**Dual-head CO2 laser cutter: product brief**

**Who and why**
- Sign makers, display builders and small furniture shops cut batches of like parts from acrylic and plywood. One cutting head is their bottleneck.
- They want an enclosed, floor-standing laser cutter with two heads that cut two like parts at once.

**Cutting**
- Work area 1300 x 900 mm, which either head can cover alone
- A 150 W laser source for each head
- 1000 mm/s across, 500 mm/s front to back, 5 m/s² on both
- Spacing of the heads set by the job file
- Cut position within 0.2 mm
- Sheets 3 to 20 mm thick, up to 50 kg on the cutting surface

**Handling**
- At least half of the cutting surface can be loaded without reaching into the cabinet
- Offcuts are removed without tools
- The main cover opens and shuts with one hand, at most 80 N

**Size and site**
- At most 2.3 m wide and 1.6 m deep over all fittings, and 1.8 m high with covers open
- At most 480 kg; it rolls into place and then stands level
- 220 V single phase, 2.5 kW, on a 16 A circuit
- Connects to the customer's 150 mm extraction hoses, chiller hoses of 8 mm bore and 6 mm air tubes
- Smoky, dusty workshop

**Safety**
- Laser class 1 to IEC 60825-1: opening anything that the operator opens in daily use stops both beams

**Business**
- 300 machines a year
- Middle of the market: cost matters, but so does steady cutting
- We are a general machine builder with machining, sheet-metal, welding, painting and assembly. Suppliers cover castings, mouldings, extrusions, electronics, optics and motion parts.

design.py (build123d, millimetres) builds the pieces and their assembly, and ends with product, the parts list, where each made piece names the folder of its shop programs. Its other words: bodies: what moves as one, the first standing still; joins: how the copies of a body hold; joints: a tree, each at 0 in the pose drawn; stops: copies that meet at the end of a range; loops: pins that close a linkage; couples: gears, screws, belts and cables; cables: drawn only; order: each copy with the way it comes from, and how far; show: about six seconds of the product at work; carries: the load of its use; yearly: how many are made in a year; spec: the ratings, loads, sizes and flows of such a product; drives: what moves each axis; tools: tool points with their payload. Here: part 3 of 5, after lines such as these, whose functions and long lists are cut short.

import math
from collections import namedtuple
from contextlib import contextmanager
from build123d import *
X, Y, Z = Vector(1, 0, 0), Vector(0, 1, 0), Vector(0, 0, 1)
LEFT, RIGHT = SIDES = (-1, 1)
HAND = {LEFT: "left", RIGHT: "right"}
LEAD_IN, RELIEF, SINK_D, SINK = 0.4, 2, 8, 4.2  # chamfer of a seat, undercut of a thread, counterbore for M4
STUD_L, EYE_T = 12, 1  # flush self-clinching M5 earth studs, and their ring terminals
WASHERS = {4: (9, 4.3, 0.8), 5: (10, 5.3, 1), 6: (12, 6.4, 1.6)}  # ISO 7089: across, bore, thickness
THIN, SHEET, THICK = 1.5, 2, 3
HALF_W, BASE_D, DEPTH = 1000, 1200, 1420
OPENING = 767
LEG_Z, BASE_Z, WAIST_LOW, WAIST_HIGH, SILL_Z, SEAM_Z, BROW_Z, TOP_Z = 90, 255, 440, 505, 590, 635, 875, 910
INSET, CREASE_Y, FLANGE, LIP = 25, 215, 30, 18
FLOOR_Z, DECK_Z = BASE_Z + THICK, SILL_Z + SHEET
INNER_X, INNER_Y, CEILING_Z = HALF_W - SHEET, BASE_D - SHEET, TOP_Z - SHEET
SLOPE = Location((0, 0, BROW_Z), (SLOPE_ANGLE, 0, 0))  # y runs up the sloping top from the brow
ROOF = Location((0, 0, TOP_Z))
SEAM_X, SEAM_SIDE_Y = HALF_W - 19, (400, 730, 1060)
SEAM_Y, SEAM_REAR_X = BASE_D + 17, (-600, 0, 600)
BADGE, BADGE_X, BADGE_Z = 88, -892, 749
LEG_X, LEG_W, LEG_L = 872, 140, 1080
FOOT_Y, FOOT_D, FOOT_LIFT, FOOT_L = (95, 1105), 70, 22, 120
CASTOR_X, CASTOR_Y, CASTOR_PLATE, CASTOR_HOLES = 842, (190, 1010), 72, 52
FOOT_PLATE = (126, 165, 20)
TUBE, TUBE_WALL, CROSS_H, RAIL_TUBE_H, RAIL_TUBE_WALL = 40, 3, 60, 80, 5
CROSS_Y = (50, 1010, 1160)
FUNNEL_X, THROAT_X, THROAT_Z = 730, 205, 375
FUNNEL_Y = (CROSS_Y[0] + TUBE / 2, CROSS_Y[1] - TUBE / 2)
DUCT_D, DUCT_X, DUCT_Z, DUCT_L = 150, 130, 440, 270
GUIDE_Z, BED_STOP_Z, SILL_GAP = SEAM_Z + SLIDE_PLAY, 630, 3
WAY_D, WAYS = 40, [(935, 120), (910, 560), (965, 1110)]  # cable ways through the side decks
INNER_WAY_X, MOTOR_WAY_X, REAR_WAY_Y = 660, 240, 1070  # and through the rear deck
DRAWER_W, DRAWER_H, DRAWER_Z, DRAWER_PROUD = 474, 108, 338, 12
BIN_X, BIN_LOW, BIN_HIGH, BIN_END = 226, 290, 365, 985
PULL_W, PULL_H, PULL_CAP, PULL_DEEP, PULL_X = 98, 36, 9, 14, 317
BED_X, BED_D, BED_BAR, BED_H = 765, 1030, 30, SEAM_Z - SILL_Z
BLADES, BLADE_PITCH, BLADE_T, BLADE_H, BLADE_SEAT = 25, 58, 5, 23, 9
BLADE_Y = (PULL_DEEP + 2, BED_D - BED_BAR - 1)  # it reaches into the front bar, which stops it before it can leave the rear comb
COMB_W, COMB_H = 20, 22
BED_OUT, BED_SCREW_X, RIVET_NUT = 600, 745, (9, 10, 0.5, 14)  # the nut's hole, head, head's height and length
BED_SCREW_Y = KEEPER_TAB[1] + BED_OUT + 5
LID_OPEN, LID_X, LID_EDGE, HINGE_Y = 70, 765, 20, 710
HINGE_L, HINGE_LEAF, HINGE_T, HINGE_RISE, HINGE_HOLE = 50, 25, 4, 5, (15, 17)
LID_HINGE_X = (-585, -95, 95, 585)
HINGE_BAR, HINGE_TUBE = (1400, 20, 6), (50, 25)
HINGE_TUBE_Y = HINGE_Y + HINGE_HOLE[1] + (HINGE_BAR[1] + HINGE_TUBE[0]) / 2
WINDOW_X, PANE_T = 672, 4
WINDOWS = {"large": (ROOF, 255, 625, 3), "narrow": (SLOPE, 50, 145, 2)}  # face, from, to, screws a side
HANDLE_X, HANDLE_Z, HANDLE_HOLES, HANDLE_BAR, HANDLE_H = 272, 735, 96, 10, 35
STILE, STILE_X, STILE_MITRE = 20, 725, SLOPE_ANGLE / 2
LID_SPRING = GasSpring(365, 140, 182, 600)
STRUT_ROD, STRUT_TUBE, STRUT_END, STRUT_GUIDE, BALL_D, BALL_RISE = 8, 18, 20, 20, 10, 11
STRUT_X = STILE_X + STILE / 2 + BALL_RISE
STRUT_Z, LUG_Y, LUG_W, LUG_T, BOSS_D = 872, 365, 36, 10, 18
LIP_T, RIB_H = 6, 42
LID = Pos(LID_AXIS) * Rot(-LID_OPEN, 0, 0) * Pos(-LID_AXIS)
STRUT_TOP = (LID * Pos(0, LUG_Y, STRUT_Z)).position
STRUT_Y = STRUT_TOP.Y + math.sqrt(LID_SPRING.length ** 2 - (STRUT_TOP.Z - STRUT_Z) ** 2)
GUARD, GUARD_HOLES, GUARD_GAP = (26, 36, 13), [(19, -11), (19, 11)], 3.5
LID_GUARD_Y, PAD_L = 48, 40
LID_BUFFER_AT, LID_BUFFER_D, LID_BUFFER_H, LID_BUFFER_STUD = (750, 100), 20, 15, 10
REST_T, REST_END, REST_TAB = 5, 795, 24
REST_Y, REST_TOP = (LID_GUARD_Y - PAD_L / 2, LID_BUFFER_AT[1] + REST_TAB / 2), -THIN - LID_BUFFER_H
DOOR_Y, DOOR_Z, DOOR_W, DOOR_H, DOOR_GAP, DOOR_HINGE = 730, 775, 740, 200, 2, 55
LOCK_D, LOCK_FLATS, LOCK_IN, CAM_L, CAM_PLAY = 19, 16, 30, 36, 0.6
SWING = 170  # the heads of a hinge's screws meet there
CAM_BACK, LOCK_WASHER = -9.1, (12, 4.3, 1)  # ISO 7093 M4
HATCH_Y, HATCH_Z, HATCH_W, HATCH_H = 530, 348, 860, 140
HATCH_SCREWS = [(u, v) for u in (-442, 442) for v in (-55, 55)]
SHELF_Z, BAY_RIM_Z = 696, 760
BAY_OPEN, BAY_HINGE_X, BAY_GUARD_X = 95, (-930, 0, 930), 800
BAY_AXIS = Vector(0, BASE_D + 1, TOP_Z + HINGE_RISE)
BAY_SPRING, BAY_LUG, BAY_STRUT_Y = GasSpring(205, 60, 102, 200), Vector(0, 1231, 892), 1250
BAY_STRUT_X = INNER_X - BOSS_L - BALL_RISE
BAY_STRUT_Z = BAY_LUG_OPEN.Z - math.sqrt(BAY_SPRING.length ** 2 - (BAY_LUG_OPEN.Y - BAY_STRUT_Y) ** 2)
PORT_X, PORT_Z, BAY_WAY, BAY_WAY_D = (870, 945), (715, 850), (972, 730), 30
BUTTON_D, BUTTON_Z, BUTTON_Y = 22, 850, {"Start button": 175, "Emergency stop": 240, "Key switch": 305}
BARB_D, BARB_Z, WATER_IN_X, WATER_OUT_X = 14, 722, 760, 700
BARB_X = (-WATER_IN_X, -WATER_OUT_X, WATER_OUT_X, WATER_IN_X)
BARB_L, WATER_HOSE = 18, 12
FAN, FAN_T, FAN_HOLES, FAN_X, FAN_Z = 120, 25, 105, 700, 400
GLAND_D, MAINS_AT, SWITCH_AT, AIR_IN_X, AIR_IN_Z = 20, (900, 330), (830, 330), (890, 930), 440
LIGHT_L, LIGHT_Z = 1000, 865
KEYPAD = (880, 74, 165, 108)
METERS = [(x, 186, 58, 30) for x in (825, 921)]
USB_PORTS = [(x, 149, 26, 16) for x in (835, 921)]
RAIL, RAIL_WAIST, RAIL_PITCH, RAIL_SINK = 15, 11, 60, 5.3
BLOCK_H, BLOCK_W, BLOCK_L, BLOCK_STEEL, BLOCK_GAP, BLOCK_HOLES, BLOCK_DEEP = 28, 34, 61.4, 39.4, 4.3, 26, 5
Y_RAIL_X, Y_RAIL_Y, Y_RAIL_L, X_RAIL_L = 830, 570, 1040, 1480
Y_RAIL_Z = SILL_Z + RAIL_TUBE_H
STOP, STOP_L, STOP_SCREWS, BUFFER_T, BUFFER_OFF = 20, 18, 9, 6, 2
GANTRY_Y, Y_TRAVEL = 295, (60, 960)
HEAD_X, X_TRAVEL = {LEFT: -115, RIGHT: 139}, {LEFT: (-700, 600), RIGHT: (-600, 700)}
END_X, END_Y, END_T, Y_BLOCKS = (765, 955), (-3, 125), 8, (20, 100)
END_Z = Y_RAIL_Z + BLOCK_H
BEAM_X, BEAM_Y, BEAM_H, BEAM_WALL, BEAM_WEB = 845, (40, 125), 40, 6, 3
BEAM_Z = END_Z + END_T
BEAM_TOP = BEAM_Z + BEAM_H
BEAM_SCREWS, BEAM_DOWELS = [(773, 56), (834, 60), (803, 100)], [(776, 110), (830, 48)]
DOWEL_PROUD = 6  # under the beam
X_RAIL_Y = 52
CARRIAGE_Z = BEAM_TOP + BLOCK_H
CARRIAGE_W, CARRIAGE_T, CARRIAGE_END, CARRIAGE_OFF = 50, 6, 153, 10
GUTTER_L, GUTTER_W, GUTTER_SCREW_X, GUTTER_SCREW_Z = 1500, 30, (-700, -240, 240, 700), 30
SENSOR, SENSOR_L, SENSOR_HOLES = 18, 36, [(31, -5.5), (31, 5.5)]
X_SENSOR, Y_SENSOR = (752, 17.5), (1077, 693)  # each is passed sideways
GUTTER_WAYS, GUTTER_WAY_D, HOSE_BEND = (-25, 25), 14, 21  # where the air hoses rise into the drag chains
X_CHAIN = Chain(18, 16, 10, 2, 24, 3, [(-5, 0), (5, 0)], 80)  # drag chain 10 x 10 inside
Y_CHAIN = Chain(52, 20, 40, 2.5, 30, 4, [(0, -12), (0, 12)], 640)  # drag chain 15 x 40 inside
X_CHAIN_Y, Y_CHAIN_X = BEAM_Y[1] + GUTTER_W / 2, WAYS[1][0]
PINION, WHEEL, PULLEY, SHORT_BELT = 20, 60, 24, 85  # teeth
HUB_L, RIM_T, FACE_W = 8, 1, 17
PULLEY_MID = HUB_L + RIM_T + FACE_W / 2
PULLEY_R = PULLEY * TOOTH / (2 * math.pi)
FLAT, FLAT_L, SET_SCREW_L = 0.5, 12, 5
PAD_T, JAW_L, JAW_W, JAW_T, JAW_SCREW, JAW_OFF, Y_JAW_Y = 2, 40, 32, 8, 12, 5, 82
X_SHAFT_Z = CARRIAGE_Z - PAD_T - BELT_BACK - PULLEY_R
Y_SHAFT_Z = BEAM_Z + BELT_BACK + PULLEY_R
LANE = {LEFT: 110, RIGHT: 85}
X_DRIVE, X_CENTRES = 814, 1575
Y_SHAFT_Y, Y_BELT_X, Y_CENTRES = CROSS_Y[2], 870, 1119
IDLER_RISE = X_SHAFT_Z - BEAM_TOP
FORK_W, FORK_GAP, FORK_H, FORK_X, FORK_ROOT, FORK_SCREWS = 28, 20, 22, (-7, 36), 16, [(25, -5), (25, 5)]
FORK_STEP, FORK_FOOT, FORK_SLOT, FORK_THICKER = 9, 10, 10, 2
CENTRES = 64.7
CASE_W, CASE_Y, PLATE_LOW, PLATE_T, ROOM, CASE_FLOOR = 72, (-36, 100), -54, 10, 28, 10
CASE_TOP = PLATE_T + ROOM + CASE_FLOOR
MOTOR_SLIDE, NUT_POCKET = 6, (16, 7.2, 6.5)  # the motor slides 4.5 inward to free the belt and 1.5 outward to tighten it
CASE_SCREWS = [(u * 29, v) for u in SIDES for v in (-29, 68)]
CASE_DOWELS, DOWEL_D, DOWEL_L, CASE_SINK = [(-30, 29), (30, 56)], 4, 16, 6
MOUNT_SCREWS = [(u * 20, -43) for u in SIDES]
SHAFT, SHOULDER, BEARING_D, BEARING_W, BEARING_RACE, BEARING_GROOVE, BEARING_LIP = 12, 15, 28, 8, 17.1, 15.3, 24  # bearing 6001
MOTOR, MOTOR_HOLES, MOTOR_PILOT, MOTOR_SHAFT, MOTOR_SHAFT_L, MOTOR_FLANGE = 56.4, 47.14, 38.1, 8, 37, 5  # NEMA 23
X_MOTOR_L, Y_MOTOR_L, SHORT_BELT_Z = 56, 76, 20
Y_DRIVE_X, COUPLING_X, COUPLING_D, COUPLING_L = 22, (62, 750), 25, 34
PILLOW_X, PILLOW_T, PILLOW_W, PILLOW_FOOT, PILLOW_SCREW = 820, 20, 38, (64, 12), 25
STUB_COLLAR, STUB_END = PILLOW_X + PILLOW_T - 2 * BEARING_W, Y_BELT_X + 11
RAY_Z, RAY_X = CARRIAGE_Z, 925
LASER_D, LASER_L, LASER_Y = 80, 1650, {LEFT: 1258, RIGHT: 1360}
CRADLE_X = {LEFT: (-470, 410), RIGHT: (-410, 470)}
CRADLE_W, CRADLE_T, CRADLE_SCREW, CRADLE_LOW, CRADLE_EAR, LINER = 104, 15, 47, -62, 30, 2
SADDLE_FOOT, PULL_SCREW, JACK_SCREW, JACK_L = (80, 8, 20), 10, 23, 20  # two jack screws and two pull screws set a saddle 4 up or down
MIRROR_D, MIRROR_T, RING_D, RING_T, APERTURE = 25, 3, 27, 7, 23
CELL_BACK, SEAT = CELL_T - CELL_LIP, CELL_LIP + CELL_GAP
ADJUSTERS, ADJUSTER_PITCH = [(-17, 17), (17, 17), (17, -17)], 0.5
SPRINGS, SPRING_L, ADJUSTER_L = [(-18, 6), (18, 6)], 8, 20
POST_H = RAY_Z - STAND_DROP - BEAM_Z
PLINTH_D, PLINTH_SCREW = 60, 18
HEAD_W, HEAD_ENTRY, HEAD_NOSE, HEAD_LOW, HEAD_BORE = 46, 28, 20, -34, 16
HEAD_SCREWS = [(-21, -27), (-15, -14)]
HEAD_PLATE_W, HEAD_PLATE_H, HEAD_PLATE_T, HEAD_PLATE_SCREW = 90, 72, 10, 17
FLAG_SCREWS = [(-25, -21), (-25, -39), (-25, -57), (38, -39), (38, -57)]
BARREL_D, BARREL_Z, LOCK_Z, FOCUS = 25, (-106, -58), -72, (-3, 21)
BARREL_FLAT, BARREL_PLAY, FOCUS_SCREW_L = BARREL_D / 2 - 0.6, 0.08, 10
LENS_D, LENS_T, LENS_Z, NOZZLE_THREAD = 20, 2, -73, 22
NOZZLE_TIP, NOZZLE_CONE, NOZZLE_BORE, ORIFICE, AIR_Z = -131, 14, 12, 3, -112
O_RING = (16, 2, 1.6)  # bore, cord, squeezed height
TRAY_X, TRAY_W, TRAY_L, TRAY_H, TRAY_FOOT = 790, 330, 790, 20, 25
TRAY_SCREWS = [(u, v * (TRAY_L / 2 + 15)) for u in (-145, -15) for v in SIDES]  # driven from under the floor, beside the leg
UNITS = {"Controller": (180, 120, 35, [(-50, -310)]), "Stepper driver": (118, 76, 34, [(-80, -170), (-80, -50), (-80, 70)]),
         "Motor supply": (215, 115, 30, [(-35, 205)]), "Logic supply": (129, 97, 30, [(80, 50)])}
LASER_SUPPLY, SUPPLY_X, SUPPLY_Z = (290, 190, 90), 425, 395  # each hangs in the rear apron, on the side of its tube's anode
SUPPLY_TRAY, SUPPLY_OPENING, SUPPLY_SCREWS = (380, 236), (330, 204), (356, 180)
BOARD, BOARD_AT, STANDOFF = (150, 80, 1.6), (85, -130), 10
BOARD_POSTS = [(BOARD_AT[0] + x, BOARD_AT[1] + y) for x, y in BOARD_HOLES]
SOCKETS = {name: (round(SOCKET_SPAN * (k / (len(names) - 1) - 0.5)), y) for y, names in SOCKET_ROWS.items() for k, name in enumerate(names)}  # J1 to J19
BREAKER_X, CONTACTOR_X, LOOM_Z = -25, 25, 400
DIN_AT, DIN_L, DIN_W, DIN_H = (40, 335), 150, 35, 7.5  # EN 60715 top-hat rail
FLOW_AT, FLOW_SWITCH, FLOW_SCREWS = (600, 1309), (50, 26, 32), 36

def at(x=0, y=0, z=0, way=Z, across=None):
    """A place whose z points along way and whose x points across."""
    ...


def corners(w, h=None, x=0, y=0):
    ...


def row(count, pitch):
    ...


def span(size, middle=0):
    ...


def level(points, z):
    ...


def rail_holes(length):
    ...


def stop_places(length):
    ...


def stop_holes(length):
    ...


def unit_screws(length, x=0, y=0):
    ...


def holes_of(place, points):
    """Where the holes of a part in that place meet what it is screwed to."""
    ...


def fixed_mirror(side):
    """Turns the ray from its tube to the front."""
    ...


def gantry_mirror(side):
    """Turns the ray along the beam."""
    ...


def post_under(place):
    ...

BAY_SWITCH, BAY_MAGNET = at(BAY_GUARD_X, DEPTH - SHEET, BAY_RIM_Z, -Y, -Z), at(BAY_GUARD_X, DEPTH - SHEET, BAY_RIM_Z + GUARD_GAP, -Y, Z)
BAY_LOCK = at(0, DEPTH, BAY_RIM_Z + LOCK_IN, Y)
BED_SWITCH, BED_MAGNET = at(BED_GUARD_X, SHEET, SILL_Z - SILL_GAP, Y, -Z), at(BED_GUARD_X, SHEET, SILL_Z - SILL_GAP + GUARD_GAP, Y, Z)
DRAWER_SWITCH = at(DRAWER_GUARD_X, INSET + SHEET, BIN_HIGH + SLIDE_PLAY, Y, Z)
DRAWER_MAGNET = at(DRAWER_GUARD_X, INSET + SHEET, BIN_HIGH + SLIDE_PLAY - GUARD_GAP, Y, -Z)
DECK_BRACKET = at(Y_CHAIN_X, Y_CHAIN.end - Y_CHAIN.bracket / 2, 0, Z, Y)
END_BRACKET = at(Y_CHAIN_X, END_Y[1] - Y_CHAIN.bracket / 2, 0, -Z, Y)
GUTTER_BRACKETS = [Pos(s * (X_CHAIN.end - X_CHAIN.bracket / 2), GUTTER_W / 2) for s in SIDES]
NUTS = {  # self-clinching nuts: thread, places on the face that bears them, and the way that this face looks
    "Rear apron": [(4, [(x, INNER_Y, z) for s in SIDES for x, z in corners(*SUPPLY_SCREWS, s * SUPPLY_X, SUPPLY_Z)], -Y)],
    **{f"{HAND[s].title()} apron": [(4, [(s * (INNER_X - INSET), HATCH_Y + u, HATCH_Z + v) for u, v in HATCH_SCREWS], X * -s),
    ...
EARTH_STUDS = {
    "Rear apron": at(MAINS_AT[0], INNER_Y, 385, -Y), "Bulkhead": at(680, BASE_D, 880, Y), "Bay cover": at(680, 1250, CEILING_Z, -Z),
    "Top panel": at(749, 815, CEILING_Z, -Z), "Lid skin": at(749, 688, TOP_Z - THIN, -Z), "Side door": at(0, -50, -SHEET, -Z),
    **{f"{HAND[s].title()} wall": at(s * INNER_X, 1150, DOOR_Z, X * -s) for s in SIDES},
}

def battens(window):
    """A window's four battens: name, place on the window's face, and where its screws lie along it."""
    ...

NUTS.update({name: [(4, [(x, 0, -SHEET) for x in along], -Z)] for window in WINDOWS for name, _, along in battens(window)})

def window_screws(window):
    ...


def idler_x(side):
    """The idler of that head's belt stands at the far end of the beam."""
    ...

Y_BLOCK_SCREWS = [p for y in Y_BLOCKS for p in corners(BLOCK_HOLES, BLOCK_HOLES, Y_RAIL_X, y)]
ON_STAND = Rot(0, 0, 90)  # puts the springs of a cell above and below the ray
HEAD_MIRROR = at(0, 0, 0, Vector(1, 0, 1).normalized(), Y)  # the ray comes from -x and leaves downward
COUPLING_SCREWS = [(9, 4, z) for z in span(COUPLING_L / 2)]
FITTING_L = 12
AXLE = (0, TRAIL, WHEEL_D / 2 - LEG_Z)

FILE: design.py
# ---------------------------------------------------------------- assembly, in its order

# Set screws, the mirrors' spring screws, ball studs, lock cams' screws and the cap screws on the gantry go in with thread locker.
# The right Y rail is set straight and level on shims, and the left one is tightened as the gantry runs along it; the shims are left out
places, bodies, joins, joints, couples, loops, stops, drives, tools = {}, {"cabinet": []}, [], [], [], [], [], [], []
order, flows, earths = [], [], {}
open_steps, open_bodies = [order], ["cabinet"]


def copy(piece, place, body=None):
    places.setdefault(piece, []).append(place)
    name = f"{piece}-{len(places[piece])}"
    bodies.setdefault(body or open_bodies[-1], []).append(name)
    return name


def step(names, way=Z, travel=60):
    """way is where the copies come from, a list of moves from their place outward, or how they are laid in."""
    how = {"in_place": way} if isinstance(way, str) else {"path": [tuple(move) for move in way]} if isinstance(way, list) else {"from": tuple(way), "travel": travel}
    open_steps[-1].append({"put": names, **how})
    return names


def put(piece, place=Location(), way=Z, travel=60, **held):
    """Puts one copy in. held names its joins, such as weld=[copies]."""
    name = copy(piece, place)
    if piece in NUTS or piece in EARTH_STUDS:
        with group(name.replace("-", " ") + " with its hardware", way, travel):
            step([name])
            fit_hardware(piece, name, place)
    else:
        step([name], way, travel)
    joins.extend([name, other, how] for how, others in held.items() for other in ([others] if isinstance(others, str) else others))
    return name


def fit_hardware(piece, name, place):
    for d, points, way in NUTS.get(piece, []):
        nuts = step([copy(f"Clinch nut M{d}", place * at(*p, way)) for p in points], out_of(place * at(way=way)), 5)
        joins.extend([nut, name, "press"] for nut in nuts)
    if piece in EARTH_STUDS:
        spot = place * EARTH_STUDS[piece]
        put("Earth stud", spot * Pos(0, 0, -THIN if piece == "Lid skin" else -SHEET), -out_of(spot), STUD_L + 2, press=name)
        earths[name] = open_bodies[-1], spot


def fit_earth(*panels, path=None):
    """A ring terminal and a nut on each panel's stud, which was masked for the coating."""
    for carrier, spot in map(earths.get, panels):
        with body(carrier):
            put("Earth lug", spot, path or out_of(spot), 12)
            put("Earth nut", spot * Pos(0, 0, EYE_T), path or out_of(spot), 12)


def out_of(place):
    return place.z_axis.direction


def screws(kind, d, length, points, way=Z, on=Location(), path=None):
    """Screws whose heads bear at those points and look along way."""
    spots = [on * at(*p, way) for p in points]
    return step([copy(f"{kind} screw M{d}x{length}", spot) for spot in spots], path or out_of(spots[0]), length + 2)


def washers(d, points, way=Z):
    """Gives the points on their far faces."""
    step([copy(f"Washer M{d}", at(*p, way)) for p in points], way, 12)
    return [tuple(Vector(p) + way * WASHERS[d][2]) for p in points]


@contextmanager
def group(name, way=Z, travel=60):
    open_steps.append([])
    yield
    steps = open_steps.pop()
    open_steps[-1].append({"group": name, "steps": steps})
    step(["@" + name], way, travel)


@contextmanager
def body(name):
    open_bodies.append(name)
    yield
    open_bodies.pop()


def joint(name, kind, on, point, axis, limits=None, **more):
    """The joint has the name of the body that it moves."""
    joints.append({"name": name, "type": kind, "on": on, "moves": name, "at": tuple(point), "axis": tuple(axis), **({"range": limits} if limits else {}), **more})


def turned_for(side):
    """Leaves a right-hand place as it is, and turns a left-hand one half round."""
    return Rot(0, 0, 90 - 90 * side)


def flipped_for(side):
    """Leaves a right-hand place as it is, and lays a left-hand one on its back."""
    return Rot(0, 90 - 90 * side, 0)


def weld_base():
    """MIG welded in a jig, stitched on the sheet, and coated as one."""
    floor = put("Floor")
    for s in SIDES:
        place = Pos(s * LEG_X, BASE_D / 2, LEG_Z) * turned_for(-s)
        with group(f"{HAND[s]} leg", -Z):
            leg = put("Leg", place, weld=floor)
            for end in SIDES:
                put("Foot plate", place * Pos(0, end * (BASE_D / 2 - FOOT_Y[0]), THICK + FOOT_PLATE[2] / 2) * Rot(90 + 90 * end, 0, 0), Z, 180, weld=leg)
            put("Leg side", place, weld=[leg, floor])
            for end in SIDES:
                put("Leg cap", Pos(s * LEG_X, BASE_D / 2 + end * (LEG_L - THICK) / 2, LEG_Z), Y * end, weld=leg)
    walls = [put(name, weld=floor) for name in ("Front funnel wall", "Rear funnel wall")]
    middle = Pos(0, sum(FUNNEL_Y) / 2)
    channels = [put("Drawer runner", Pos(0, (INSET + SHEET + FUNNEL_Y[1]) / 2) * turned_for(s), -Y, FUNNEL_Y[1], weld=walls) for s in SIDES]
    cross = []
    for y in CROSS_Y[:2]:
        posts = [put("Post", Pos(s * Y_RAIL_X, y, FLOOR_Z), weld=floor) for s in SIDES]
        cross.append(put("Cross tube", Pos(0, y, SILL_Z - CROSS_H / 2), weld=posts))
    for s in SIDES:
        runner = put("Bed runner", Pos(s * (FUNNEL_X + TUBE / 2), 0, SILL_Z - TUBE / 2), weld=cross)
        put("Funnel slope", middle * turned_for(-s), Z, 240, weld=[runner, *walls])
    sides = [put(f"{HAND[s].title()} apron", way=X * s, weld=[floor, *cross]) for s in SIDES]
    cross.append(put("Cross tube", Pos(0, CROSS_Y[2], SILL_Z - CROSS_H / 2), Y, 80, weld=sides))
    rail_tubes = [put("Rail tube", Pos(s * Y_RAIL_X, 0, SILL_Z + RAIL_TUBE_H / 2), weld=cross) for s in SIDES]
    deck = put("Rear deck", travel=100, weld=rail_tubes)
    put("Drive pedestal", Pos(Y_DRIVE_X, Y_SHAFT_Y, DECK_Z), weld=deck)
    for s, tube, apron in zip(SIDES, rail_tubes, sides):
        put("Side deck", Pos(0, 0, SILL_Z + SHEET / 2) * flipped_for(s), Y, BASE_D, weld=apron)
        guide = put(f"{HAND[s].title()} bed guide", travel=100, weld=[tube, *cross[:2]])
        put("Bed keeper", Pos(0, 0, GUIDE_Z + THICK / 2) * flipped_for(s), weld=guide)
        put("Idler bracket", Pos(s * Y_BELT_X, Y_SHAFT_Y - Y_CENTRES - FORK_SCREWS[0][0], Y_SHAFT_Z - IDLER_RISE) * turned_for(s), weld=tube)
    put("Front apron", way=-Y, weld=[floor, *sides, *channels])
    rear = put("Rear apron", way=Y, weld=[floor, *sides])
    for s in SIDES:
        put("Duct", at(s * DUCT_X, FUNNEL_Y[1] + SHEET, DUCT_Z, Y), Y, DUCT_L, weld=rear)


def fit_castors():
    for s in SIDES:
        for end, word in enumerate(("front", "rear")):
            place, name = Pos(s * CASTOR_X, CASTOR_Y[end], LEG_Z), f"{word} {HAND[s]}"
            wheel = place * at(*AXLE, X)
            step([copy("Castor plate", place), copy("Castor fork", place, f"{name} castor"), copy("Castor wheel", wheel, f"{name} wheel")], -Z)
            screws("Cap", 6, 16, level(corners(CASTOR_HOLES), -THICK), -Z, place)
            joint(f"{name} castor", "hinge", "cabinet", place.position, Z)
            joint(f"{name} wheel", "hinge", f"{name} castor", wheel.position, X)
            with group(f"{name} foot", -Z):
                put("Levelling foot", Pos(s * LEG_X, FOOT_Y[end], FOOT_LIFT))
                put("Foot nut", at(s * LEG_X, FOOT_Y[end], LEG_Z, -Z), Z, 80)


TRAY_TOP = Pos(TRAY_X, HATCH_Y, FLOOR_Z + TRAY_H)


def supply_place(side):
    return at(side * SUPPLY_X, BASE_D, SUPPLY_Z, -Y)


def fit_unit(name, length, place):
    put(name, place, out_of(place), 20)
    screws("Cap", 4, 6, level(unit_screws(length), SHEET), Z, place)


def fit_through_panel(name, nut, place, path=None):
    put(name, place, out_of(place), 20)
    put(nut, place * at(0, 0, -SHEET, -Z), path or -out_of(place), FITTING_L + BARB_L * (name == "Hose bulkhead"))


def fit_sensor(place):
    put("Sensor", place, out_of(place), 10)
    screws("Cap", 3, 25, level(SENSOR_HOLES, SENSOR), Z, place)


def fit_guard(name, place, in_sheet=False, path=None, nut_path=None):
    """A guard switch or its magnet, screwed to a tapped plate or bolted through a sheet."""
    put(name, place, path or out_of(place), 10)
    if in_sheet:
        screws("Button", 4, 20, level(GUARD_HOLES, -SHEET), -Z, place)
        step([copy("Nut M4", place * Pos(*p, GUARD[2])) for p in GUARD_HOLES], nut_path or out_of(place), 8)
    else:
        screws("Button", 4, 20, level(GUARD_HOLES, GUARD[2]), Z, place)


def fit_chain_bracket(axis, place, length):
    chain, kind = (X_CHAIN, "Cap") if axis == "X" else (Y_CHAIN, "Button")
    put(f"{axis} chain bracket", place, out_of(place))
    screws(kind, chain.screw, length, level(chain.holes, chain.floor), Z, place)

def fit_electrics():
    fit_earth("Rear apron-1", path=[Y * -400, X * 200])
    fit_guard("Guard switch", BED_SWITCH, True, [Y * 5, Z * 60])
    fit_guard("Guard switch", DRAWER_SWITCH, True, [Y * 5, Z * -60, Y * -120], [Y * 8, Z * -60, Y * -120])  # through the drawer's opening
    for k, s in enumerate(SIDES, 1):
        for x, y in WAYS:
            put("Deck grommet", Pos(s * x, y, DECK_Z), [Z * 15, X * s * -30, Z * 60], snap=f"Side deck-{k}")
    for x in (-INNER_WAY_X, MOTOR_WAY_X, INNER_WAY_X):
        put("Deck grommet", Pos(x, REAR_WAY_Y, DECK_Z), snap="Rear deck-1")
    fit_chain_bracket("Y", Pos(0, 0, DECK_Z) * DECK_BRACKET, 6)
    for s in SIDES:
        place = at(s * FAN_X, INNER_Y, FAN_Z, -Y)
        by_hatch = [Y * -40, X * s * 210.5, Z * (HATCH_Z - FAN_Z), Y * -400, X * s * 200]
        put("Fan", place, by_hatch)
        step([copy("Fan screw", place * at(*p, -SHEET, -Z)) for p in corners(FAN_HOLES)], Y, 15)
    fit_through_panel("Mains gland", "Gland nut", at(MAINS_AT[0], BASE_D, MAINS_AT[1], Y))
    fit_through_panel("Main switch", "Switch block", at(SWITCH_AT[0], BASE_D, SWITCH_AT[1], Y), [Y * -20, X * 70, Y * -400, X * 200])
    for x in AIR_IN_X:
        fit_through_panel("Air bulkhead", "Bulkhead nut", at(x, BASE_D, AIR_IN_Z, Y))
    with group("controls", [Z * 23, X * 420]):
        put("Control tray", TRAY_TOP * Pos(0, 0, -TRAY_H))
        for name, (length, _, _, spots) in UNITS.items():
            for spot in spots:
                fit_unit(name, length, TRAY_TOP * Pos(*spot))
        step([copy("Standoff", TRAY_TOP * Pos(*p)) for p in BOARD_POSTS])
        put("Distribution board", TRAY_TOP * Pos(*BOARD_AT, STANDOFF))
        screws("Cap", 3, 6, level(BOARD_POSTS, STANDOFF + BOARD[2]), Z, TRAY_TOP)
        rail = put("DIN rail", TRAY_TOP * Pos(*DIN_AT))
        put("Breaker", TRAY_TOP * Pos(*DIN_AT) * Pos(BREAKER_X, 0), -X, 80, snap=rail)
        put("Contactor", TRAY_TOP * Pos(*DIN_AT) * Pos(CONTACTOR_X, 0), X, 80, snap=rail)
        screws("Cap", 4, 6, level(unit_screws(DIN_L - 30, *DIN_AT), 1), Z, TRAY_TOP)
    screws("Cap", 5, 8, level(TRAY_SCREWS, -TRAY_H - THICK), -Z, TRAY_TOP)
    for s in SIDES:
        with group(f"{HAND[s]} laser supply", Y, 120):
            put("Supply tray", supply_place(s))
            fit_unit("Laser supply", LASER_SUPPLY[0], supply_place(s))
        screws("Button", 4, 8, level(corners(*SUPPLY_SCREWS), -SHEET), -Z, supply_place(s))
        place = at(s * (HALF_W - INSET), HATCH_Y, HATCH_Z, X * s)
        put("Hatch cover", place, X * s)
        screws("Button", 4, 6, level(HATCH_SCREWS, SHEET), Z, place)


def fit_rail(name, length, place, blocks):
    """blocks: the body and the place along the rail of each."""
    _, *sliders = step([copy(f"{name} rail", place), *[copy(f"{name} block", place * Pos(x, 0), carrier) for carrier, x in blocks]])
    covered = [x for x in rail_holes(length) if any(abs(x - middle) < BLOCK_L / 2 + 8 for _, middle in blocks)]
    for along in ([x for x in rail_holes(length) if x not in covered], covered):
        screws("Cap", 4, 16, [(x, 0, RAIL - RAIL_SINK) for x in along], Z, place)
    open_steps[-1][-1]["aside"] = {slider: tuple(place.x_axis.direction * 400) for slider in sliders}
    for s, x in zip(SIDES, stop_places(length)):
        with group(next_copy("Rail stop").replace("-", " ")):
            stop, face = put("Rail stop", place * Pos(x, 0)), place * at(x - s * STOP_L / 2, 0, STOP / 2, X * -s)
            put("Buffer", face, out_of(face), 10, glue=stop)
    screws("Cap", 4, 25, [(x, 0, STOP) for x in stop_holes(length)], Z, place)


def fit_bearing(place, shaft_copy, turning, way):
    """Pressed on its shaft; the outer ring slides into its seat."""
    _, inner = step([copy("Bearing outer ring", place), copy("Bearing inner ring", place, turning)], way, 70)
    joins.append([inner, shaft_copy, "press"])


def lock_pulley(bore, place):
    spot = place * at(bore / 2 - FLAT + SET_SCREW_L, 0, HUB_L / 2, X)
    put("Set screw", spot, out_of(spot), 12)


def fit_pulley(name, bore, place, way):
    pulley = put(name, place, way)
    lock_pulley(bore, place)
    return pulley


def next_copy(piece):
    return f"{piece}-{len(places.get(piece, [])) + 1}"


def build_reducer(axis, kind, place, socket_turn):
    """A motor and its 3:1 belt stage. Gives the motor's two parts."""
    carrier, out, output, rotor = open_bodies[-1], out_of(place), f"{axis} shaft", f"{axis} rotor"
    motor_place = place * Pos(0, CENTRES)
    plate, spindle = put("Reducer plate", place), next_copy(f"{kind} drive shaft")
    for p in CASE_DOWELS:
        put("Dowel", place * Pos(*p, PLATE_T - DOWEL_L / 2), out, press=plate)
    fit_bearing(place * Pos(0, 0, PLATE_T - BEARING_W), spindle, output, out)
    motor = step([copy(f"{kind} motor", motor_place * Rot(0, 0, socket_turn)), copy(f"{kind} motor rotor", motor_place, rotor)], -out)
    step([copy("Nut M4", motor_place * at(*p, PLATE_T - NUT_POCKET[2], Z, Y)) for p in corners(MOTOR_HOLES)], out, 12)
    screws("Cap", 4, 12, level(corners(MOTOR_HOLES), -MOTOR_FLANGE), -Z, motor_place)  # tightened once the belt is taut
    hub_up = Pos(0, 0, SHORT_BELT_Z + PULLEY_MID) * Rot(180, 0, 0)
    with body(output):
        put(f"{kind} drive shaft", place, out, 80)
    with group(f"{axis} belt stage", out, 90):  # both pulleys go onto their shafts with the belt round them
        pinion, wheel = step([copy("Motor pulley", motor_place * hub_up, rotor), copy("Reducer pulley", place * hub_up, output)])
        belt = put("Reducer belt", place * at(0, 0, SHORT_BELT_Z, Z, Y), "wound")
    for turning, bore, spot in ((rotor, MOTOR_SHAFT, motor_place), (output, SHOULDER, place)):
        with body(turning):
            lock_pulley(bore, spot * hub_up)
    with group(f"{axis} reducer case", out, 90):
        put("Reducer case", place)
        fit_bearing(place * Pos(0, 0, PLATE_T + ROOM), spindle, output, -out)
    screws("Cap", 4, 40, level(CASE_SCREWS, CASE_TOP - CASE_SINK), Z, place)
    joint(output, "hinge", carrier, place.position, out)
    joint(rotor, "hinge", carrier, motor_place.position, out)
    couples.append({"follows": rotor, "drive": output, "ratio": WHEEL / PINION, "between": [pinion, wheel], "belt": belt})
    return motor


def fit_idler(name, place):
    """Gives the idler's wheel."""
    axle = place * at(0, 0, IDLER_RISE, Y)
    with group(name):
        put("Idler fork", place)
        _, wheel = step([copy("Idler race", axle), copy("Idler", axle, name)])
        screws("Button", 5, 30, [(0, 0, FORK_W / 2)], Z, axle)
    screws("Cap", 4, 16, level(FORK_SCREWS, FORK_FOOT), Z, place)
    joint(name, "hinge", open_bodies[-1], axle.position, out_of(axle))
    return wheel


def drive(axis, motor, torque, speed, pulley, jaw, belt, sense):
    """A stepper is rated at a third of its holding torque up to 500 mm/s; at 1000 mm/s it has a fifth"""
    peak = torque * WHEEL / PINION / (PULLEY_R / 1000)
    drives.append({"joint": axis, "by": motor, "rated": round(peak / 3), "peak": round(0.8 * peak), "speed": speed, "brake": False})
    # The jaw is no wheel: it holds the belt's straight run, 72 mm to a turn of the pulley
    couples.append({"follows": f"{axis} shaft", "drive": axis, "ratio": sense * math.degrees(1 / PULLEY_R), "between": [pulley, jaw], "belt": belt})


GANTRY = Pos(0, GANTRY_Y)


def carriage_x(side):
    return HEAD_X[side] + side * CARRIAGE_OFF


def fit_mirror(place):
    """A mirror in its cell, pulled by two springs onto three adjusters."""
    back = out_of(place)
    with group(next_copy("Mirror cell").replace("-", " "), back, 10):
        put("Mirror cell", place)
        put("Mirror", place, back)
        put("Mirror ring", place * Pos(0, 0, MIRROR_T), back)
        step([copy("Adjuster nut", place * Pos(*p, CELL_BACK)) for p in ADJUSTERS], back)
        step([copy("Adjuster", place * Pos(*p, ADJUSTER_L - SEAT)) for p in ADJUSTERS], back)
    step([copy("Mirror spring", place * Pos(*p, CELL_BACK)) for p in SPRINGS], back, 20)
    screws("Cap", 3, 25, level(SPRINGS, CELL_BACK + SPRING_L), Z, place)


def fit_mirror_on_post(place, screw_length):
    x, y = post_under(place)
    put("Mirror post", Pos(x, y, BEAM_Z))
    with group(next_copy("Mirror stand").replace("-", " ")):
        put("Mirror stand", place)
        fit_mirror(place * ON_STAND)
    screws("Cap", 6, screw_length, washers(6, [(x, y, BEAM_Z + POST_H + THICK)]))


def fit_head(side):
    name, focus = f"{HAND[side]} head", f"{HAND[side]} focus"
    upright = GANTRY * Pos(HEAD_X[side], 0, RAY_Z)
    place = upright * turned_for(-side)
    air_port = place * at(BARREL_D / 2, 0, AIR_Z, X, Z)
    with group(name, -Y):
        put("Head block", place)
        sleeve = put("Focus sleeve", upright, -Z)
        fit_mirror(place * HEAD_MIRROR)
        with group(focus, -Z), body(focus):
            tube = put("Lens tube", upright)
            for piece, z in (("Lens", LENS_Z), ("Lens O-ring", LENS_Z - O_RING[2] / 2), ("Lens spacer", 0)):
                put(piece, upright * Pos(0, 0, z), -Z)
            put("Nozzle", place, -Z)
            put("Air elbow", air_port, X * -side)
        knob = put("Focus screw", upright * at(0, -BARREL_FLAT - FOCUS_SCREW_L, LOCK_Z, -Y), -Y)
    screws("Cap", 4, 55, [(-side * x, -HEAD_W / 2, z) for x, z in HEAD_SCREWS], -Y, upright)
    joint(focus, "slide", name, (upright * Pos(0, 0, LOCK_Z)).position, Z, FOCUS, holds_by=[knob, tube])
    stops.append({"joint": focus, "at": FOCUS[1], "between": [tube, sleeve]})
    flows.append({"of": "air", "bar": 0.3, "in": tuple((air_port * Pos(16, 0, 11)).position), "out": tuple((upright * Pos(0, 0, NOZZLE_TIP + 1)).position), "bore": 2})
    tools.append({"on": f"Nozzle-{len(places['Nozzle'])}", "at": tuple((upright * Pos(0, 0, NOZZLE_TIP)).position), "payload_kg": 0})  # a head carries only its own optics


def fit_gantry():
    for s in SIDES:
        fit_rail("Y", Y_RAIL_L, at(s * Y_RAIL_X, Y_RAIL_Y, Y_RAIL_Z, Z, Y), [("gantry", GANTRY_Y + y - Y_RAIL_Y) for y in Y_BLOCKS])
    fit_sensor(at(Y_RAIL_X - TUBE / 2, *Y_SENSOR, -X, -Z))
    joint("gantry", "slide", "cabinet", (0, GANTRY_Y, END_Z), Y, [y - GANTRY_Y for y in Y_TRAVEL])
    with body("gantry"):
        put("Left end plate", GANTRY * Pos(0, 0, END_Z))
        with group("datum end"):
            put("Right end plate", GANTRY * Pos(0, 0, END_Z))
            fit_chain_bracket("Y", GANTRY * Pos(0, 0, END_Z) * END_BRACKET, 10)
        for s in SIDES:
            screws("Cap", 4, 8, [(s * x, y, BEAM_Z - SINK) for x, y in Y_BLOCK_SCREWS], Z, GANTRY)
            fit_sensor(GANTRY * at(s * X_SENSOR[0], X_SENSOR[1], BEAM_Z, Z, -Y))
        with group("dowelled beam"):
            beam = put("Beam", GANTRY * Pos(0, 0, BEAM_Z))
            for p in BEAM_DOWELS:
                put("Dowel", GANTRY * Pos(*p, BEAM_Z - DOWEL_PROUD), -Z, press=beam)
        screws("Cap", 5, 12, [(s * x, y, BEAM_Z + BEAM_WALL) for s in SIDES for x, y in BEAM_SCREWS], Z, GANTRY)
        gutter = put("Chain gutter", GANTRY * Pos(0, BEAM_Y[1], BEAM_Z), Y)
        for x in GUTTER_WAYS:
            put("Gutter grommet", GANTRY * Pos(x, X_CHAIN_Y, BEAM_Z + THIN), snap=gutter)
        for place in GUTTER_BRACKETS:
            fit_chain_bracket("X", GANTRY * Pos(0, BEAM_Y[1], BEAM_Z + THIN) * place, 6)
        screws("Button", 4, 8, [(x, BEAM_Y[1] + THIN, BEAM_Z + GUTTER_SCREW_Z) for x in GUTTER_SCREW_X], Y, GANTRY)
        fit_rail("X", X_RAIL_L, GANTRY * Pos(0, X_RAIL_Y, BEAM_TOP), [(f"{HAND[s]} head", carriage_x(s)) for s in SIDES])
        trains, idlers = {}, [fit_idler(f"{HAND[s]} head idler", GANTRY * Pos(idler_x(s), LANE[s], BEAM_TOP) * turned_for(-s)) for s in SIDES]
        for s, idler in zip(SIDES, idlers):
            axis, place = f"{HAND[s]} head", GANTRY * at(s * X_DRIVE, BEAM_Y[1], X_SHAFT_Z, Y, -X)
            with group(f"{axis} drive"):
                motor = build_reducer(axis, "Head", place, 90 * s)
                with body(f"{axis} shaft"):
                    pulley = fit_pulley("Drive pulley", SHAFT, place * at(0, 0, LANE[s] - BEAM_Y[1] + s * PULLEY_MID, Z * -s), -Y)
            screws("Cap", 5, 16, level(MOUNT_SCREWS, PLATE_T), Z, place)
            belt = put("Head belt", GANTRY * at(s * X_DRIVE, LANE[s], X_SHAFT_Z, Y, X * -s), "threaded")
            couples.append({"follows": f"{axis} idler", "drive": f"{axis} shaft", "between": [idler, pulley], "belt": belt})
            trains[s] = motor, pulley, belt
    for s, (motor, pulley, belt) in trains.items():
        axis, place = f"{HAND[s]} head", GANTRY * Pos(carriage_x(s), 0, CARRIAGE_Z)
        clamp, hanger = place * Pos(s * JAW_OFF, LANE[s], -PAD_T), place * Pos(0, (HEAD_W + HEAD_PLATE_T) / 2)
        with body(axis):
            jaw = put("Head belt jaw", clamp, [Z * -4, Y * 80])
            put("Belt pad", clamp)
            put("Carriage plate", place)
            screws("Cap", 4, 10, level(corners(BLOCK_HOLES, BLOCK_HOLES, 0, X_RAIL_Y), CARRIAGE_T), Z, place)
            screws("Cap", 3, 16, [(0, u * JAW_SCREW, PAD_T + CARRIAGE_T) for u in SIDES], Z, clamp)
            fit_chain_bracket("X", place * Pos(0, X_CHAIN_Y, CARRIAGE_T), 8)
            put("Head plate", hanger * turned_for(-s), -Y)
            screws("Cap", 4, 16, [(u * HEAD_PLATE_SCREW, 0, CARRIAGE_T) for u in SIDES], Z, hanger)
            put("Home flag", place * Pos(0, (HEAD_W - THIN) / 2) * turned_for(-s), -Y)
            screws("Button", 4, 8, [(-s * x, HEAD_W / 2 - THIN, z) for x, z in FLAG_SCREWS], -Y, place)
            # A head has its whole range only with the other out of its way: the controller keeps them 100 apart
            joint(axis, "slide", "gantry", (place * Pos(0, X_RAIL_Y)).position, X, [x - HEAD_X[s] for x in X_TRAVEL[s]])
            fit_head(s)
        drive(axis, motor, 1.2, 1000, pulley, jaw, belt, 1)


def fit_gantry_drive():
    place = at(Y_DRIVE_X, Y_SHAFT_Y, Y_SHAFT_Z, -X, -Y)
    with group("gantry drive"):
        motor = build_reducer("gantry", "Gantry", place, 180)
    screws("Cap", 5, 16, level(MOUNT_SCREWS, PLATE_T), Z, place)
    for s in SIDES:
        def on_shaft(x):
            return at(s * x, Y_SHAFT_Y, Y_SHAFT_Z, X * s, Y * s)

        stub, cross = next_copy("Stub shaft"), next_copy("Cross shaft")
        with body("gantry shaft"):
            put("Coupling", on_shaft(COUPLING_X[0]), X * s, 30, clamp=["Gantry drive shaft-1", cross])
            put("Cross shaft", on_shaft(sum(COUPLING_X) / 2), X * s, 30)
            put("Coupling", on_shaft(COUPLING_X[1]), X * s, 30, clamp=[cross, stub])
        with group(f"{HAND[s]} bearing block", X * s, 30):
            put("Bearing block", on_shaft(PILLOW_X))
            for k in (0, 1):
                fit_bearing(on_shaft(STUB_COLLAR + k * BEARING_W), stub, "gantry shaft", X * s)
            with body("gantry shaft"):
                put("Stub shaft", on_shaft(STUB_COLLAR), X * -s, 80)
                put("Pulley spacer", on_shaft(PILLOW_X + PILLOW_T), X * s)
                pulley = fit_pulley("Drive pulley", SHAFT, on_shaft(Y_BELT_X - PULLEY_MID), X * s)
        screws("Cap", 5, 20, [(s * Y_RAIL_X, Y_SHAFT_Y + u * PILLOW_SCREW, Y_RAIL_Z + PILLOW_FOOT[1]) for u in SIDES])
        with body("gantry shaft"):
            for x in COUPLING_X:
                screws("Cap", 3, 10, COUPLING_SCREWS, Y, on_shaft(x))
        name = f"{HAND[s]} gantry idler"
        idler = fit_idler(name, at(s * Y_BELT_X, Y_SHAFT_Y - Y_CENTRES, Y_SHAFT_Z - IDLER_RISE, Z, -Y))
        belt = put("Gantry belt", at(s * Y_BELT_X, Y_SHAFT_Y, Y_SHAFT_Z, X, -Y), "threaded")
        couples.append({"follows": name, "drive": "gantry shaft", "between": [idler, pulley], "belt": belt})
        with body("gantry"):
            clamp = GANTRY * at(s * Y_BELT_X, Y_JAW_Y, BEAM_Z, -Z, Y)
            jaw = put("Gantry belt jaw", clamp, [Z * 4, X * s * 40])
            screws("Cap", 3, 16, [(0, u * JAW_SCREW, -JAW_T) for u in SIDES], -Z, clamp)
            fit_mirror_on_post(GANTRY * gantry_mirror(s), 50)
            for p in washers(6, [(*post_under(GANTRY * gantry_mirror(s)), END_Z)], -Z):
                put("Nut M6", at(*p, -Z), -Z, 14)
    drive("gantry", motor, 1.9, 500, pulley, jaw, belt, -1)


def weld_upper_body():
    with group("upper body", Z, 320):
        bulkhead = put("Bulkhead")
        shelf = put("Tube shelf", way=Y, weld=bulkhead)
        put("Door stop", at(0, DEPTH - SHEET, BAY_RIM_Z - 7, -Y), -Y, weld=shelf)
        hoods, lips = [], []
        for s in SIDES:
            wall = put(f"{HAND[s].title()} wall", way=X * s, weld=[bulkhead, shelf])
            put("Door stop", at(s * INNER_X, DOOR_Y - DOOR_W / 2 - 7, DOOR_Z, X * -s, Z), X * -s, weld=wall)
            hoods.append(put(f"{HAND[s].title()} hood", weld=[wall, bulkhead]))
            lip = put("Hood lip", Pos(s * (OPENING + LIP_T / 2), 0), X * -s, weld=hoods[-1])
            put("Hood rib", Pos(0, STRUT_Y) * turned_for(s), -Z, weld=[lip, hoods[-1], wall])
            put("Strut boss", at(s * OPENING, STRUT_Y, STRUT_Z, X * -s), X * -s, weld=lip)
            put("Strut boss", at(s * INNER_X, BAY_STRUT_Y, BAY_STRUT_Z, X * -s), X * -s, weld=wall)
            put("Lid rest", SLOPE * Pos(0, 0, REST_TOP - REST_T / 2) * flipped_for(s), -out_of(SLOPE), weld=lip)
            lips.append(lip)
        panel = put("Top panel", weld=[bulkhead, *hoods])
        put("Hinge bar", Pos(0, HINGE_Y + HINGE_HOLE[1], CEILING_Z - HINGE_BAR[2] / 2), -Z, weld=panel)
        put("Hinge tube", Pos(0, HINGE_TUBE_Y, CEILING_Z - HINGE_TUBE[1] / 2), -Z, weld=[panel, *lips])
        for s in SIDES:
            for x in (INNER_WAY_X, BAY_WAY[0]):
                put("Bay grommet", at(s * x, INNER_Y, BAY_WAY[1], -Y), -Y, 30, snap=bulkhead)
            put("Lid buffer", SLOPE * Pos(s * LID_BUFFER_AT[0], LID_BUFFER_AT[1], REST_TOP), out_of(SLOPE))
            fit_guard("Guard switch", SLOPE * at(s * OPENING, LID_GUARD_Y, REST_TOP - REST_T, -Z, X * s))
        fit_earth(bulkhead, panel, "Left wall-1", "Right wall-1")
    for s in SIDES:
        screws("Cap", 6, 10, [(s * SEAM_X, y, SEAM_Z + SHEET) for y in SEAM_SIDE_Y], path=[Z * 60, X * s * 60])
    screws("Cap", 6, 10, [(x, SEAM_Y, SEAM_Z - SHEET) for x in SEAM_REAR_X], -Z)


def fit_tubes():
    fit_guard("Guard switch", BAY_SWITCH, in_sheet=True)
    for x in BARB_X:
        fit_through_panel("Hose bulkhead", "Bulkhead nut", at(x, DEPTH, BARB_Z, Y))
    for s in SIDES:
        put("Flow switch", at(s * FLOW_AT[0], FLOW_AT[1], SHELF_Z + FLOW_SWITCH[2] / 2, X, Z))
        screws("Cap", 4, 10, [(x, FLOW_AT[1], SHELF_Z - SHEET) for x in span(FLOW_SCREWS, s * FLOW_AT[0])], -Z)
    for s in SIDES:
        def on_tube(x, way=X * s):
            return at(x, LASER_Y[s], RAY_Z, way, Z.cross(way))

        step([copy("Saddle foot", Pos(x, LASER_Y[s], SHELF_Z)) for x in CRADLE_X[s]], Z, 240)
        step([copy("Jack screw", at(x, LASER_Y[s] + u * JACK_SCREW, RAY_Z + CRADLE_LOW - JACK_L, -Z)) for x in CRADLE_X[s] for u in SIDES], -Z, JACK_L + 2)
        step([copy("Tube saddle", on_tube(x)) for x in CRADLE_X[s]], Z, 240)
        screws("Cap", 5, 30, washers(5, [(x, LASER_Y[s] + u * PULL_SCREW, SHELF_Z - SHEET) for x in CRADLE_X[s] for u in SIDES], -Z), -Z)
        with group(f"{HAND[s]} tube", Z, 200):
            glass, *ends = step([copy("Laser tube", on_tube(0)), *[copy("Laser end", on_tube(u * (LASER_L / 2 - 30), X * u)) for u in SIDES]])
            joins.extend([end, glass, "glue"] for end in ends)  # bonded by the tube's maker
            liners = [put("Tube liner", on_tube(x) * Pos(0, 0, -CRADLE_T / 2), X * u, 450, press=glass) for x, u in zip(CRADLE_X[s], SIDES)]
        for x, liner in zip(CRADLE_X[s], liners):
            put("Tube cap", on_tube(x), Z, 150, clamp=liner)
        screws("Cap", 5, 40, [(x, LASER_Y[s] + u * CRADLE_SCREW, RAY_Z + CRADLE_EAR) for x in CRADLE_X[s] for u in SIDES])
        plinth = Pos(*post_under(fixed_mirror(s)), SHELF_Z)
        put("Mirror plinth", plinth)
        screws("Cap", 4, 12, washers(4, holes_of(plinth, [(u * PLINTH_SCREW, 0, -SHEET) for u in SIDES]), -Z), -Z)
        fit_mirror_on_post(fixed_mirror(s), 40)


def fit_controls():
    for name, spots in (("Keypad", [KEYPAD]), ("Current meter", METERS), ("USB socket", USB_PORTS)):
        for x, up, _, _ in spots:
            put(name, SLOPE * Pos(x, up), out_of(SLOPE), snap="Right hood-1")
    for name, y in BUTTON_Y.items():
        fit_through_panel(name, "Contact block", at(HALF_W, y, BUTTON_Z, X), [X * -20, Y * (DOOR_Y - y), Z * -60, X * 120])
    fit_unit("Work light", LIGHT_L, at(0, INNER_Y, LIGHT_Z, -Y))
    put("Badge", at(BADGE_X, 0, BADGE_Z, -Y), -Y, glue="Left hood-1")


def hang(name, line, spots, limits, lengths=(8, 8), swung=Location(), **more):
    """Hinges along the x of line, with the moving leaves toward -y. Opening is positive."""
    for x in spots:
        fixed, moving = line * Pos(x, 0), swung * line * Pos(x, 0)
        step([copy("Fixed leaf", fixed), copy("Moving leaf", moving, name)], (out_of(fixed) + out_of(moving)).normalized(), 30)
        screws("Button", 4, lengths[0], [(s * HINGE_HOLE[0], HINGE_HOLE[1], HINGE_T) for s in SIDES], Z, fixed)
        with body(name):
            screws("Button", 4, lengths[1], [(s * HINGE_HOLE[0], -HINGE_HOLE[1], HINGE_T) for s in SIDES], Z, moving)
    joint(name, "hinge", "cabinet", (line * Pos(0, 0, HINGE_RISE)).position, -line.x_axis.direction, limits, **more)


def fit_strut(names, spring, moved, side, foot, top, path):
    """A gas spring, tube upward, and the ball stud at its foot. names: its stud, rod and tube. Gives rod and tube."""
    stud, rod, tube = names
    rod_body, tube_body = (f"{HAND[side]} {name.lower()}" for name in (rod, tube))
    along, pushed = (top - foot).normalized(), round(spring.length - (top - foot).length, 6)
    put(stud, at(*foot, X * -side), [X * -side * 12, *path])
    strut = step([copy(rod, at(*foot, X * -side, along), rod_body), copy(tube, at(*(foot - along * pushed), X * side, along), tube_body)], path)
    joint(rod_body, "hinge", "cabinet", foot, X)  # both ends are balls, which swing in one plane
    joint(tube_body, "slide", rod_body, top, along, (pushed - spring.stroke, pushed))
    loops.append({"between": [tube_body, moved], "at": tuple(top), "axis": tuple(X)})
    return strut


def fit_lock(latch, place):
    out = out_of(place)
    barrel, plug = step([copy("Lock barrel", place), copy("Lock plug", place, latch)], out)
    put("Lock nut", place * at(0, 0, -SHEET, -Z), -out, 12)
    return barrel, plug


def fit_lock_cam(latch, place, path):
    with body(latch):
        put("Lock cam", place, path)
        put("Lock washer", place * at(0, 0, CAM_BACK, -Z), path)
        screws("Button", 4, 8, [(0, 0, CAM_BACK - LOCK_WASHER[2])], -Z, place, path)


def fit_bay_cover():
    for s in SIDES:
        strut = fit_strut(("Bay ball stud", "Bay strut rod", "Bay strut tube"), BAY_SPRING, "bay cover", s,
                          Vector(s * BAY_STRUT_X, BAY_STRUT_Y, BAY_STRUT_Z), BAY_LUG + X * s * BAY_STRUT_X, [Z * 200])
    with group("bay cover", [Y * 0.4, Z * 160]), body("bay cover"):
        cover = put("Bay cover")
        for s in SIDES:
            put("Bay lug", Pos(BAY_LUG + X * s * (BAY_STRUT_X - BALL_RISE - LIP_T / 2)), -Z, weld=cover)
            put("Bay ball stud", at(*(BAY_LUG + X * s * BAY_STRUT_X), X * s), X * s, 12)
        fit_earth(cover)
        fit_guard("Guard magnet", BAY_MAGNET, in_sheet=True)
        lock = fit_lock("bay lock", BAY_LOCK)
        fit_lock_cam("bay lock", BAY_LOCK, [Y * -30])
    # The gas springs carry three quarters of the shut cover, and lift it from 35 degrees on.
    hang("bay cover", Pos(0, BAY_AXIS.Y, TOP_Z) * Rot(0, 0, 180), BAY_HINGE_X, (0, BAY_OPEN), after={"bay lock": 90}, holds_by=strut[::-1])
    joint("bay lock", "hinge", "bay cover", BAY_LOCK.position, Y, (0, 90), holds_by=lock)
    stops.append({"joint": "bay cover", "at": BAY_OPEN, "between": strut})  # the piston meets the rod's guide


def fit_doors():
    for s in SIDES:
        door, latch = f"{HAND[s]} door", f"{HAND[s]} lock"
        line = at(s * HALF_W, DOOR_Y + DOOR_W / 2, DOOR_Z, X * s, Z * -s)
        place = line * Pos(0, LOCK_IN - DOOR_W) * Rot(0, 0, 180)
        with group(door, X * s), body(door):
            fit_earth(put("Side door", line, X * s))
            lock = fit_lock(latch, place)
        fit_lock_cam(latch, place, [X * s * -15, Y * 200, X * s * -400, Z * 80, Y * -700])
        hang(door, line, span(2 * DOOR_HINGE), (0, SWING), after={latch: 90})
        joint(latch, "hinge", door, place.position, X * s, (0, 90), holds_by=lock)


def fit_lid():
    inside = -out_of(LID)
    with group("lid", -inside), body("lid"):
        skin = put("Lid skin", LID)
        put("Hinge bar", LID * Pos(0, HINGE_Y - HINGE_HOLE[1], TOP_Z - THIN - HINGE_BAR[2] / 2), inside, weld=skin)
        for s in SIDES:
            under = Pos(s * STILE_X, 0, -THIN - STILE / 2)
            stile = put("Long stile", LID * ROOF * under, inside, weld=skin)
            short_stile = put("Short stile", LID * SLOPE * under, X * s, weld=[skin, stile])
            put("Strut lug", LID * Pos(s * (STRUT_X - BALL_RISE - LUG_T / 2), LUG_Y, STRUT_Z), inside, weld=stile)
            cheek = put("Lid cheek", LID * Pos(s * (LID_X - THIN / 2), 0), X * s, weld=skin)
            put("Magnet pad", LID * SLOPE * Pos(0, 0, REST_TOP - REST_T / 2) * flipped_for(s), -out_of(LID * SLOPE), weld=[short_stile, cheek])
        fit_earth(skin)
        for s in SIDES:
            fit_guard("Guard magnet", LID * SLOPE * at(s * (OPENING - GUARD_GAP), LID_GUARD_Y, REST_TOP - REST_T, -Z, X * -s))
            grip = LID * at(s * HANDLE_X, 0, HANDLE_Z, -Y)
            put("Lid handle", grip, out_of(grip), 20)
            screws("Button", 4, 10, [(x, 0, -THIN) for x in span(HANDLE_HOLES)], -Z, grip)
        for window, (face, *_) in WINDOWS.items():
            put(f"{window.title()} window", LID * face * Pos(0, 0, -THIN), inside)
            for name, place, _ in battens(window):
                put(name, LID * face * place * Pos(0, 0, -THIN - PANE_T), inside)
            screws("Button", 4, 10, window_screws(window), Z, LID * face)
    # The gas springs hold the lid up from 25 degrees on; it takes 50 N to lift it and 60 N to pull it down.
    # Below that their damping lets it down onto two buffers, 3 clear of the bed.
    hang("lid", Pos(0, HINGE_Y, TOP_Z), LID_HINGE_X, (-LID_OPEN, 0), (12, 12), LID, holds_by=["Strut tube-1", "Strut rod-1"])
    for s in SIDES:
        foot, top = Vector(s * STRUT_X, STRUT_Y, STRUT_Z), STRUT_TOP + X * s * STRUT_X
        step([copy("Ball stud", at(*top, X * s), "lid")], X * s, 12)
        strut = fit_strut(("Ball stud", "Strut rod", "Strut tube"), LID_SPRING, "lid", s, foot, top, [Y * -60, X * s * -60, Y * -HINGE_Y])
    stops.append({"joint": "lid", "at": -LID_OPEN, "between": [skin, "Lid buffer-1"]})
    stops.append({"joint": "lid", "at": 0, "between": strut})  # the piston meets the rod's guide


def fit_pull(place, panel):
    caps, _ = step([copy("Pull caps", place), copy("Flush pull", place)], -Y)
    joins.append([caps, panel, "snap"])

def fit_bed_and_drawer():
    with group("bed", -Y, BED_D + 20), body("bed"):
        front, back = put("Bed front", Pos(0, 0, SILL_Z)), next_copy("Bed back")
        sides = [put("Bed side", Pos(s * (BED_X - BED_BAR / 2), 0, SILL_Z + BED_H / 2) * flipped_for(s), weld=front) for s in SIDES]
        put("Bed back", Pos(0, BED_D - BED_BAR / 2, SILL_Z + BED_H / 2), weld=sides)
        # Each comb is stitched to its bar from above, between the blades, 20 in every 116, flush with the frame's underside.
        # The shut bed rests on the front cross tube with its front comb, whose bend leads it up onto the tube.
        combs = [put("Blade comb", Pos(0, BED_BAR, SILL_Z), [Y * 20, Z * 60], weld=[front, *sides]),
                 put("Blade comb", Pos(0, BED_D - BED_BAR, SILL_Z) * turned_for(LEFT), weld=[back, *sides])]
        for s, side in zip(SIDES, sides):
            put("Rivet nut", Pos(s * BED_SCREW_X, BED_SCREW_Y, SEAM_Z), crimp=side)
        fit_guard("Guard magnet", BED_MAGNET, True, [Z * 2.5, Y * 30, Z * 60])
        blades = step([copy("Blade", Pos(x, sum(BLADE_Y) / 2, SILL_Z + BLADE_SEAT)) for x in row(BLADES, BLADE_PITCH)], [Y * 20 + Z * 3, Z * 60])
        open_steps[-1][-1]["turn"] = {"at": (0, BED_BAR + COMB_W - SHEET, SILL_Z + BLADE_SEAT), "axis": tuple(X), "angle": 3}  # front end first
        joins.extend([blade, comb, "rests"] for blade in blades for comb in combs)
        put("Honeycomb", Pos(0, BED_D / 2, SILL_Z + BLADE_SEAT + BLADE_H), rests=blades[::BLADES // 2])
        for s in SIDES:
            fit_pull(at(s * PULL_X, 0, SILL_Z + BED_H / 2, -Y), front)
    # The bed slides between its runners and keepers as far as its two stop screws; with these out, two people carry it away.
    with body("bed"):
        stop_screws = screws("Cap", 6, 16, [(s * BED_SCREW_X, BED_SCREW_Y, SEAM_Z + RIVET_NUT[2]) for s in SIDES], path=[Z * 30, Y * -HINGE_Y])
    joint("bed", "slide", "cabinet", (0, 0, SILL_Z), -Y, (0, BED_OUT))
    stops.append({"joint": "bed", "at": BED_OUT, "between": [stop_screws[0], "Bed keeper-1"]})
    stops.append({"joint": "bed", "at": 0, "between": [back, "Rear deck-1"]})
    with group("drawer", -Y, BIN_END), body("drawer"):
        tray_copy = put("Drawer bin")
        front = put("Drawer front", Pos(0, INSET - DRAWER_PROUD, DRAWER_Z), -Y, weld=tray_copy)
        put("Drawer back", Pos(0, BIN_END, (BIN_LOW + BIN_HIGH) / 2), Y, weld=tray_copy)
        put("Drawer magnet pad", DRAWER_MAGNET, Y, weld=front)
        fit_guard("Guard magnet", DRAWER_MAGNET)
        fit_pull(at(0, INSET - DRAWER_PROUD, DRAWER_Z, -Y), front)
    joint("drawer", "slide", "cabinet", (0, INSET, BIN_LOW), -Y, (0, BIN_END), comes_out=True)
    stops.append({"joint": "drawer", "at": 0, "between": [front, "Front apron-1"]})


for stage in (weld_base, fit_castors, fit_electrics, fit_gantry, fit_gantry_drive, weld_upper_body, fit_tubes, fit_controls, fit_bay_cover, fit_doors, fit_lid, fit_bed_and_drawer):
    stage()


def copies(piece, shape):
    return [place * shape for place in places[piece]]



# 220 V 12 A: gland, main switch, C16 breaker, then the 24 V supply directly, and the 48 V and both laser supplies through the contactor.
# Earth: to a stud beside the gland, from there to a stud on the upper body, and over each hinge to lid, doors and bay cover. The supplies' leads have an earth core.
# 48 V 7.3 A: motor supply to three drivers of 4.2 A; each driver feeds one 2.8 A stepper by a four-core lead. The heads' leads run in the Y chain.
# 24 V 4.5 A: logic supply to the distribution board (fuse 4 A), and from it to light, fans, and through relay K3 to the controller and its keypad.
# Every lead on the board has a keyed plug and a socket of its own; the board's copper puts the switches in series.
#   Sockets differ in series or in poles unless their pins are alike (light and fans; the two laser enables; the lid, bed and drawer switches), so no lead fits where it does harm.
# Stop loop: emergency stop (J6), key switch (J7), bay switch (J17) and start button (J8) to the coils of the contactor (J9) and K3.
#   The contactor's own contact bridges the start button. A break cuts motors, laser supplies and controller until that button is pressed again.
# First guard loop: both lid switches (J10, J11), the bed's and the drawer's (J18, J19), the bay switch and both flow switches (J12, J13) to relay K1.
# Second guard loop: the other contacts of the lid, bed and drawer switches to relay K2. K1 and K2 in series enable the laser supplies (J15, J16).
#   Their other contacts go to the controller's water and door inputs (J14): either halts the job and its firing signal until it is resumed at the keypad.
# The side doors are for service and open only with a key.
# 40 kV 30 mA, twice: laser supply to the anode above it, in a sleeve and through grommets of its own; the cathode returns through its meter, and so powers it.
# The three home sensors are fed by the controller, and pull its inputs to 0 V as K1 and K2 do.
# No axis has a brake or an encoder.
# Chiller, air pump and extraction fans stand outside; their hoses end at the rear.
cables = []
BLACK, RED, WHITE, BLUE, GREEN = "black rubber", "red plastic", "white plastic", "blue plastic", "green plastic"


def cable(d, finish, *points):
    """A point is (x, y, z) on the cabinet, or comes from on_gantry."""
    cables.append({"d": d, "finish": finish, "through": [list(p) if isinstance(p[0], str) else ["cabinet", p] for p in points]})


def on_gantry(*points, carrier="gantry"):
    return [(carrier, (x, GANTRY_Y + y, z)) for x, y, z in points]


def rising(place, x, y, z):
    """From a terminal straight up to the height of the loom."""
    point = (place * Pos(x, y, z)).position
    return [tuple(point), (point.X, point.Y, point.Z + 25), (point.X + math.copysign(25, point.X), point.Y, LOOM_Z)]


def terminal(name, k=0, offset=0):
    _, width, high, spots = UNITS[name]
    return rising(TRAY_TOP * Pos(*spots[k]), offset, 5 - width / 2, high / 2)


def board_plug(name):
    return rising(TRAY_TOP * Pos(*BOARD_AT), *SOCKETS[name], STANDOFF + BOARD[2] + 8)


def din_terminal(x, end):
    return rising(TRAY_TOP * Pos(*DIN_AT), x + 10, 31 * end, 46)


def up_through(side, k):
    x, y = WAYS[k]
    points = [(WAYS[0][0], y + (30, -30, -70)[k], LOOM_Z + 50), (x, y, SILL_Z - 70), (x, y, DECK_Z + 10)] + [(x - 9, y + 20, SEAM_Z + 5)] * (k == 2)
    return [(side * u, v, w) for u, v, w in points]
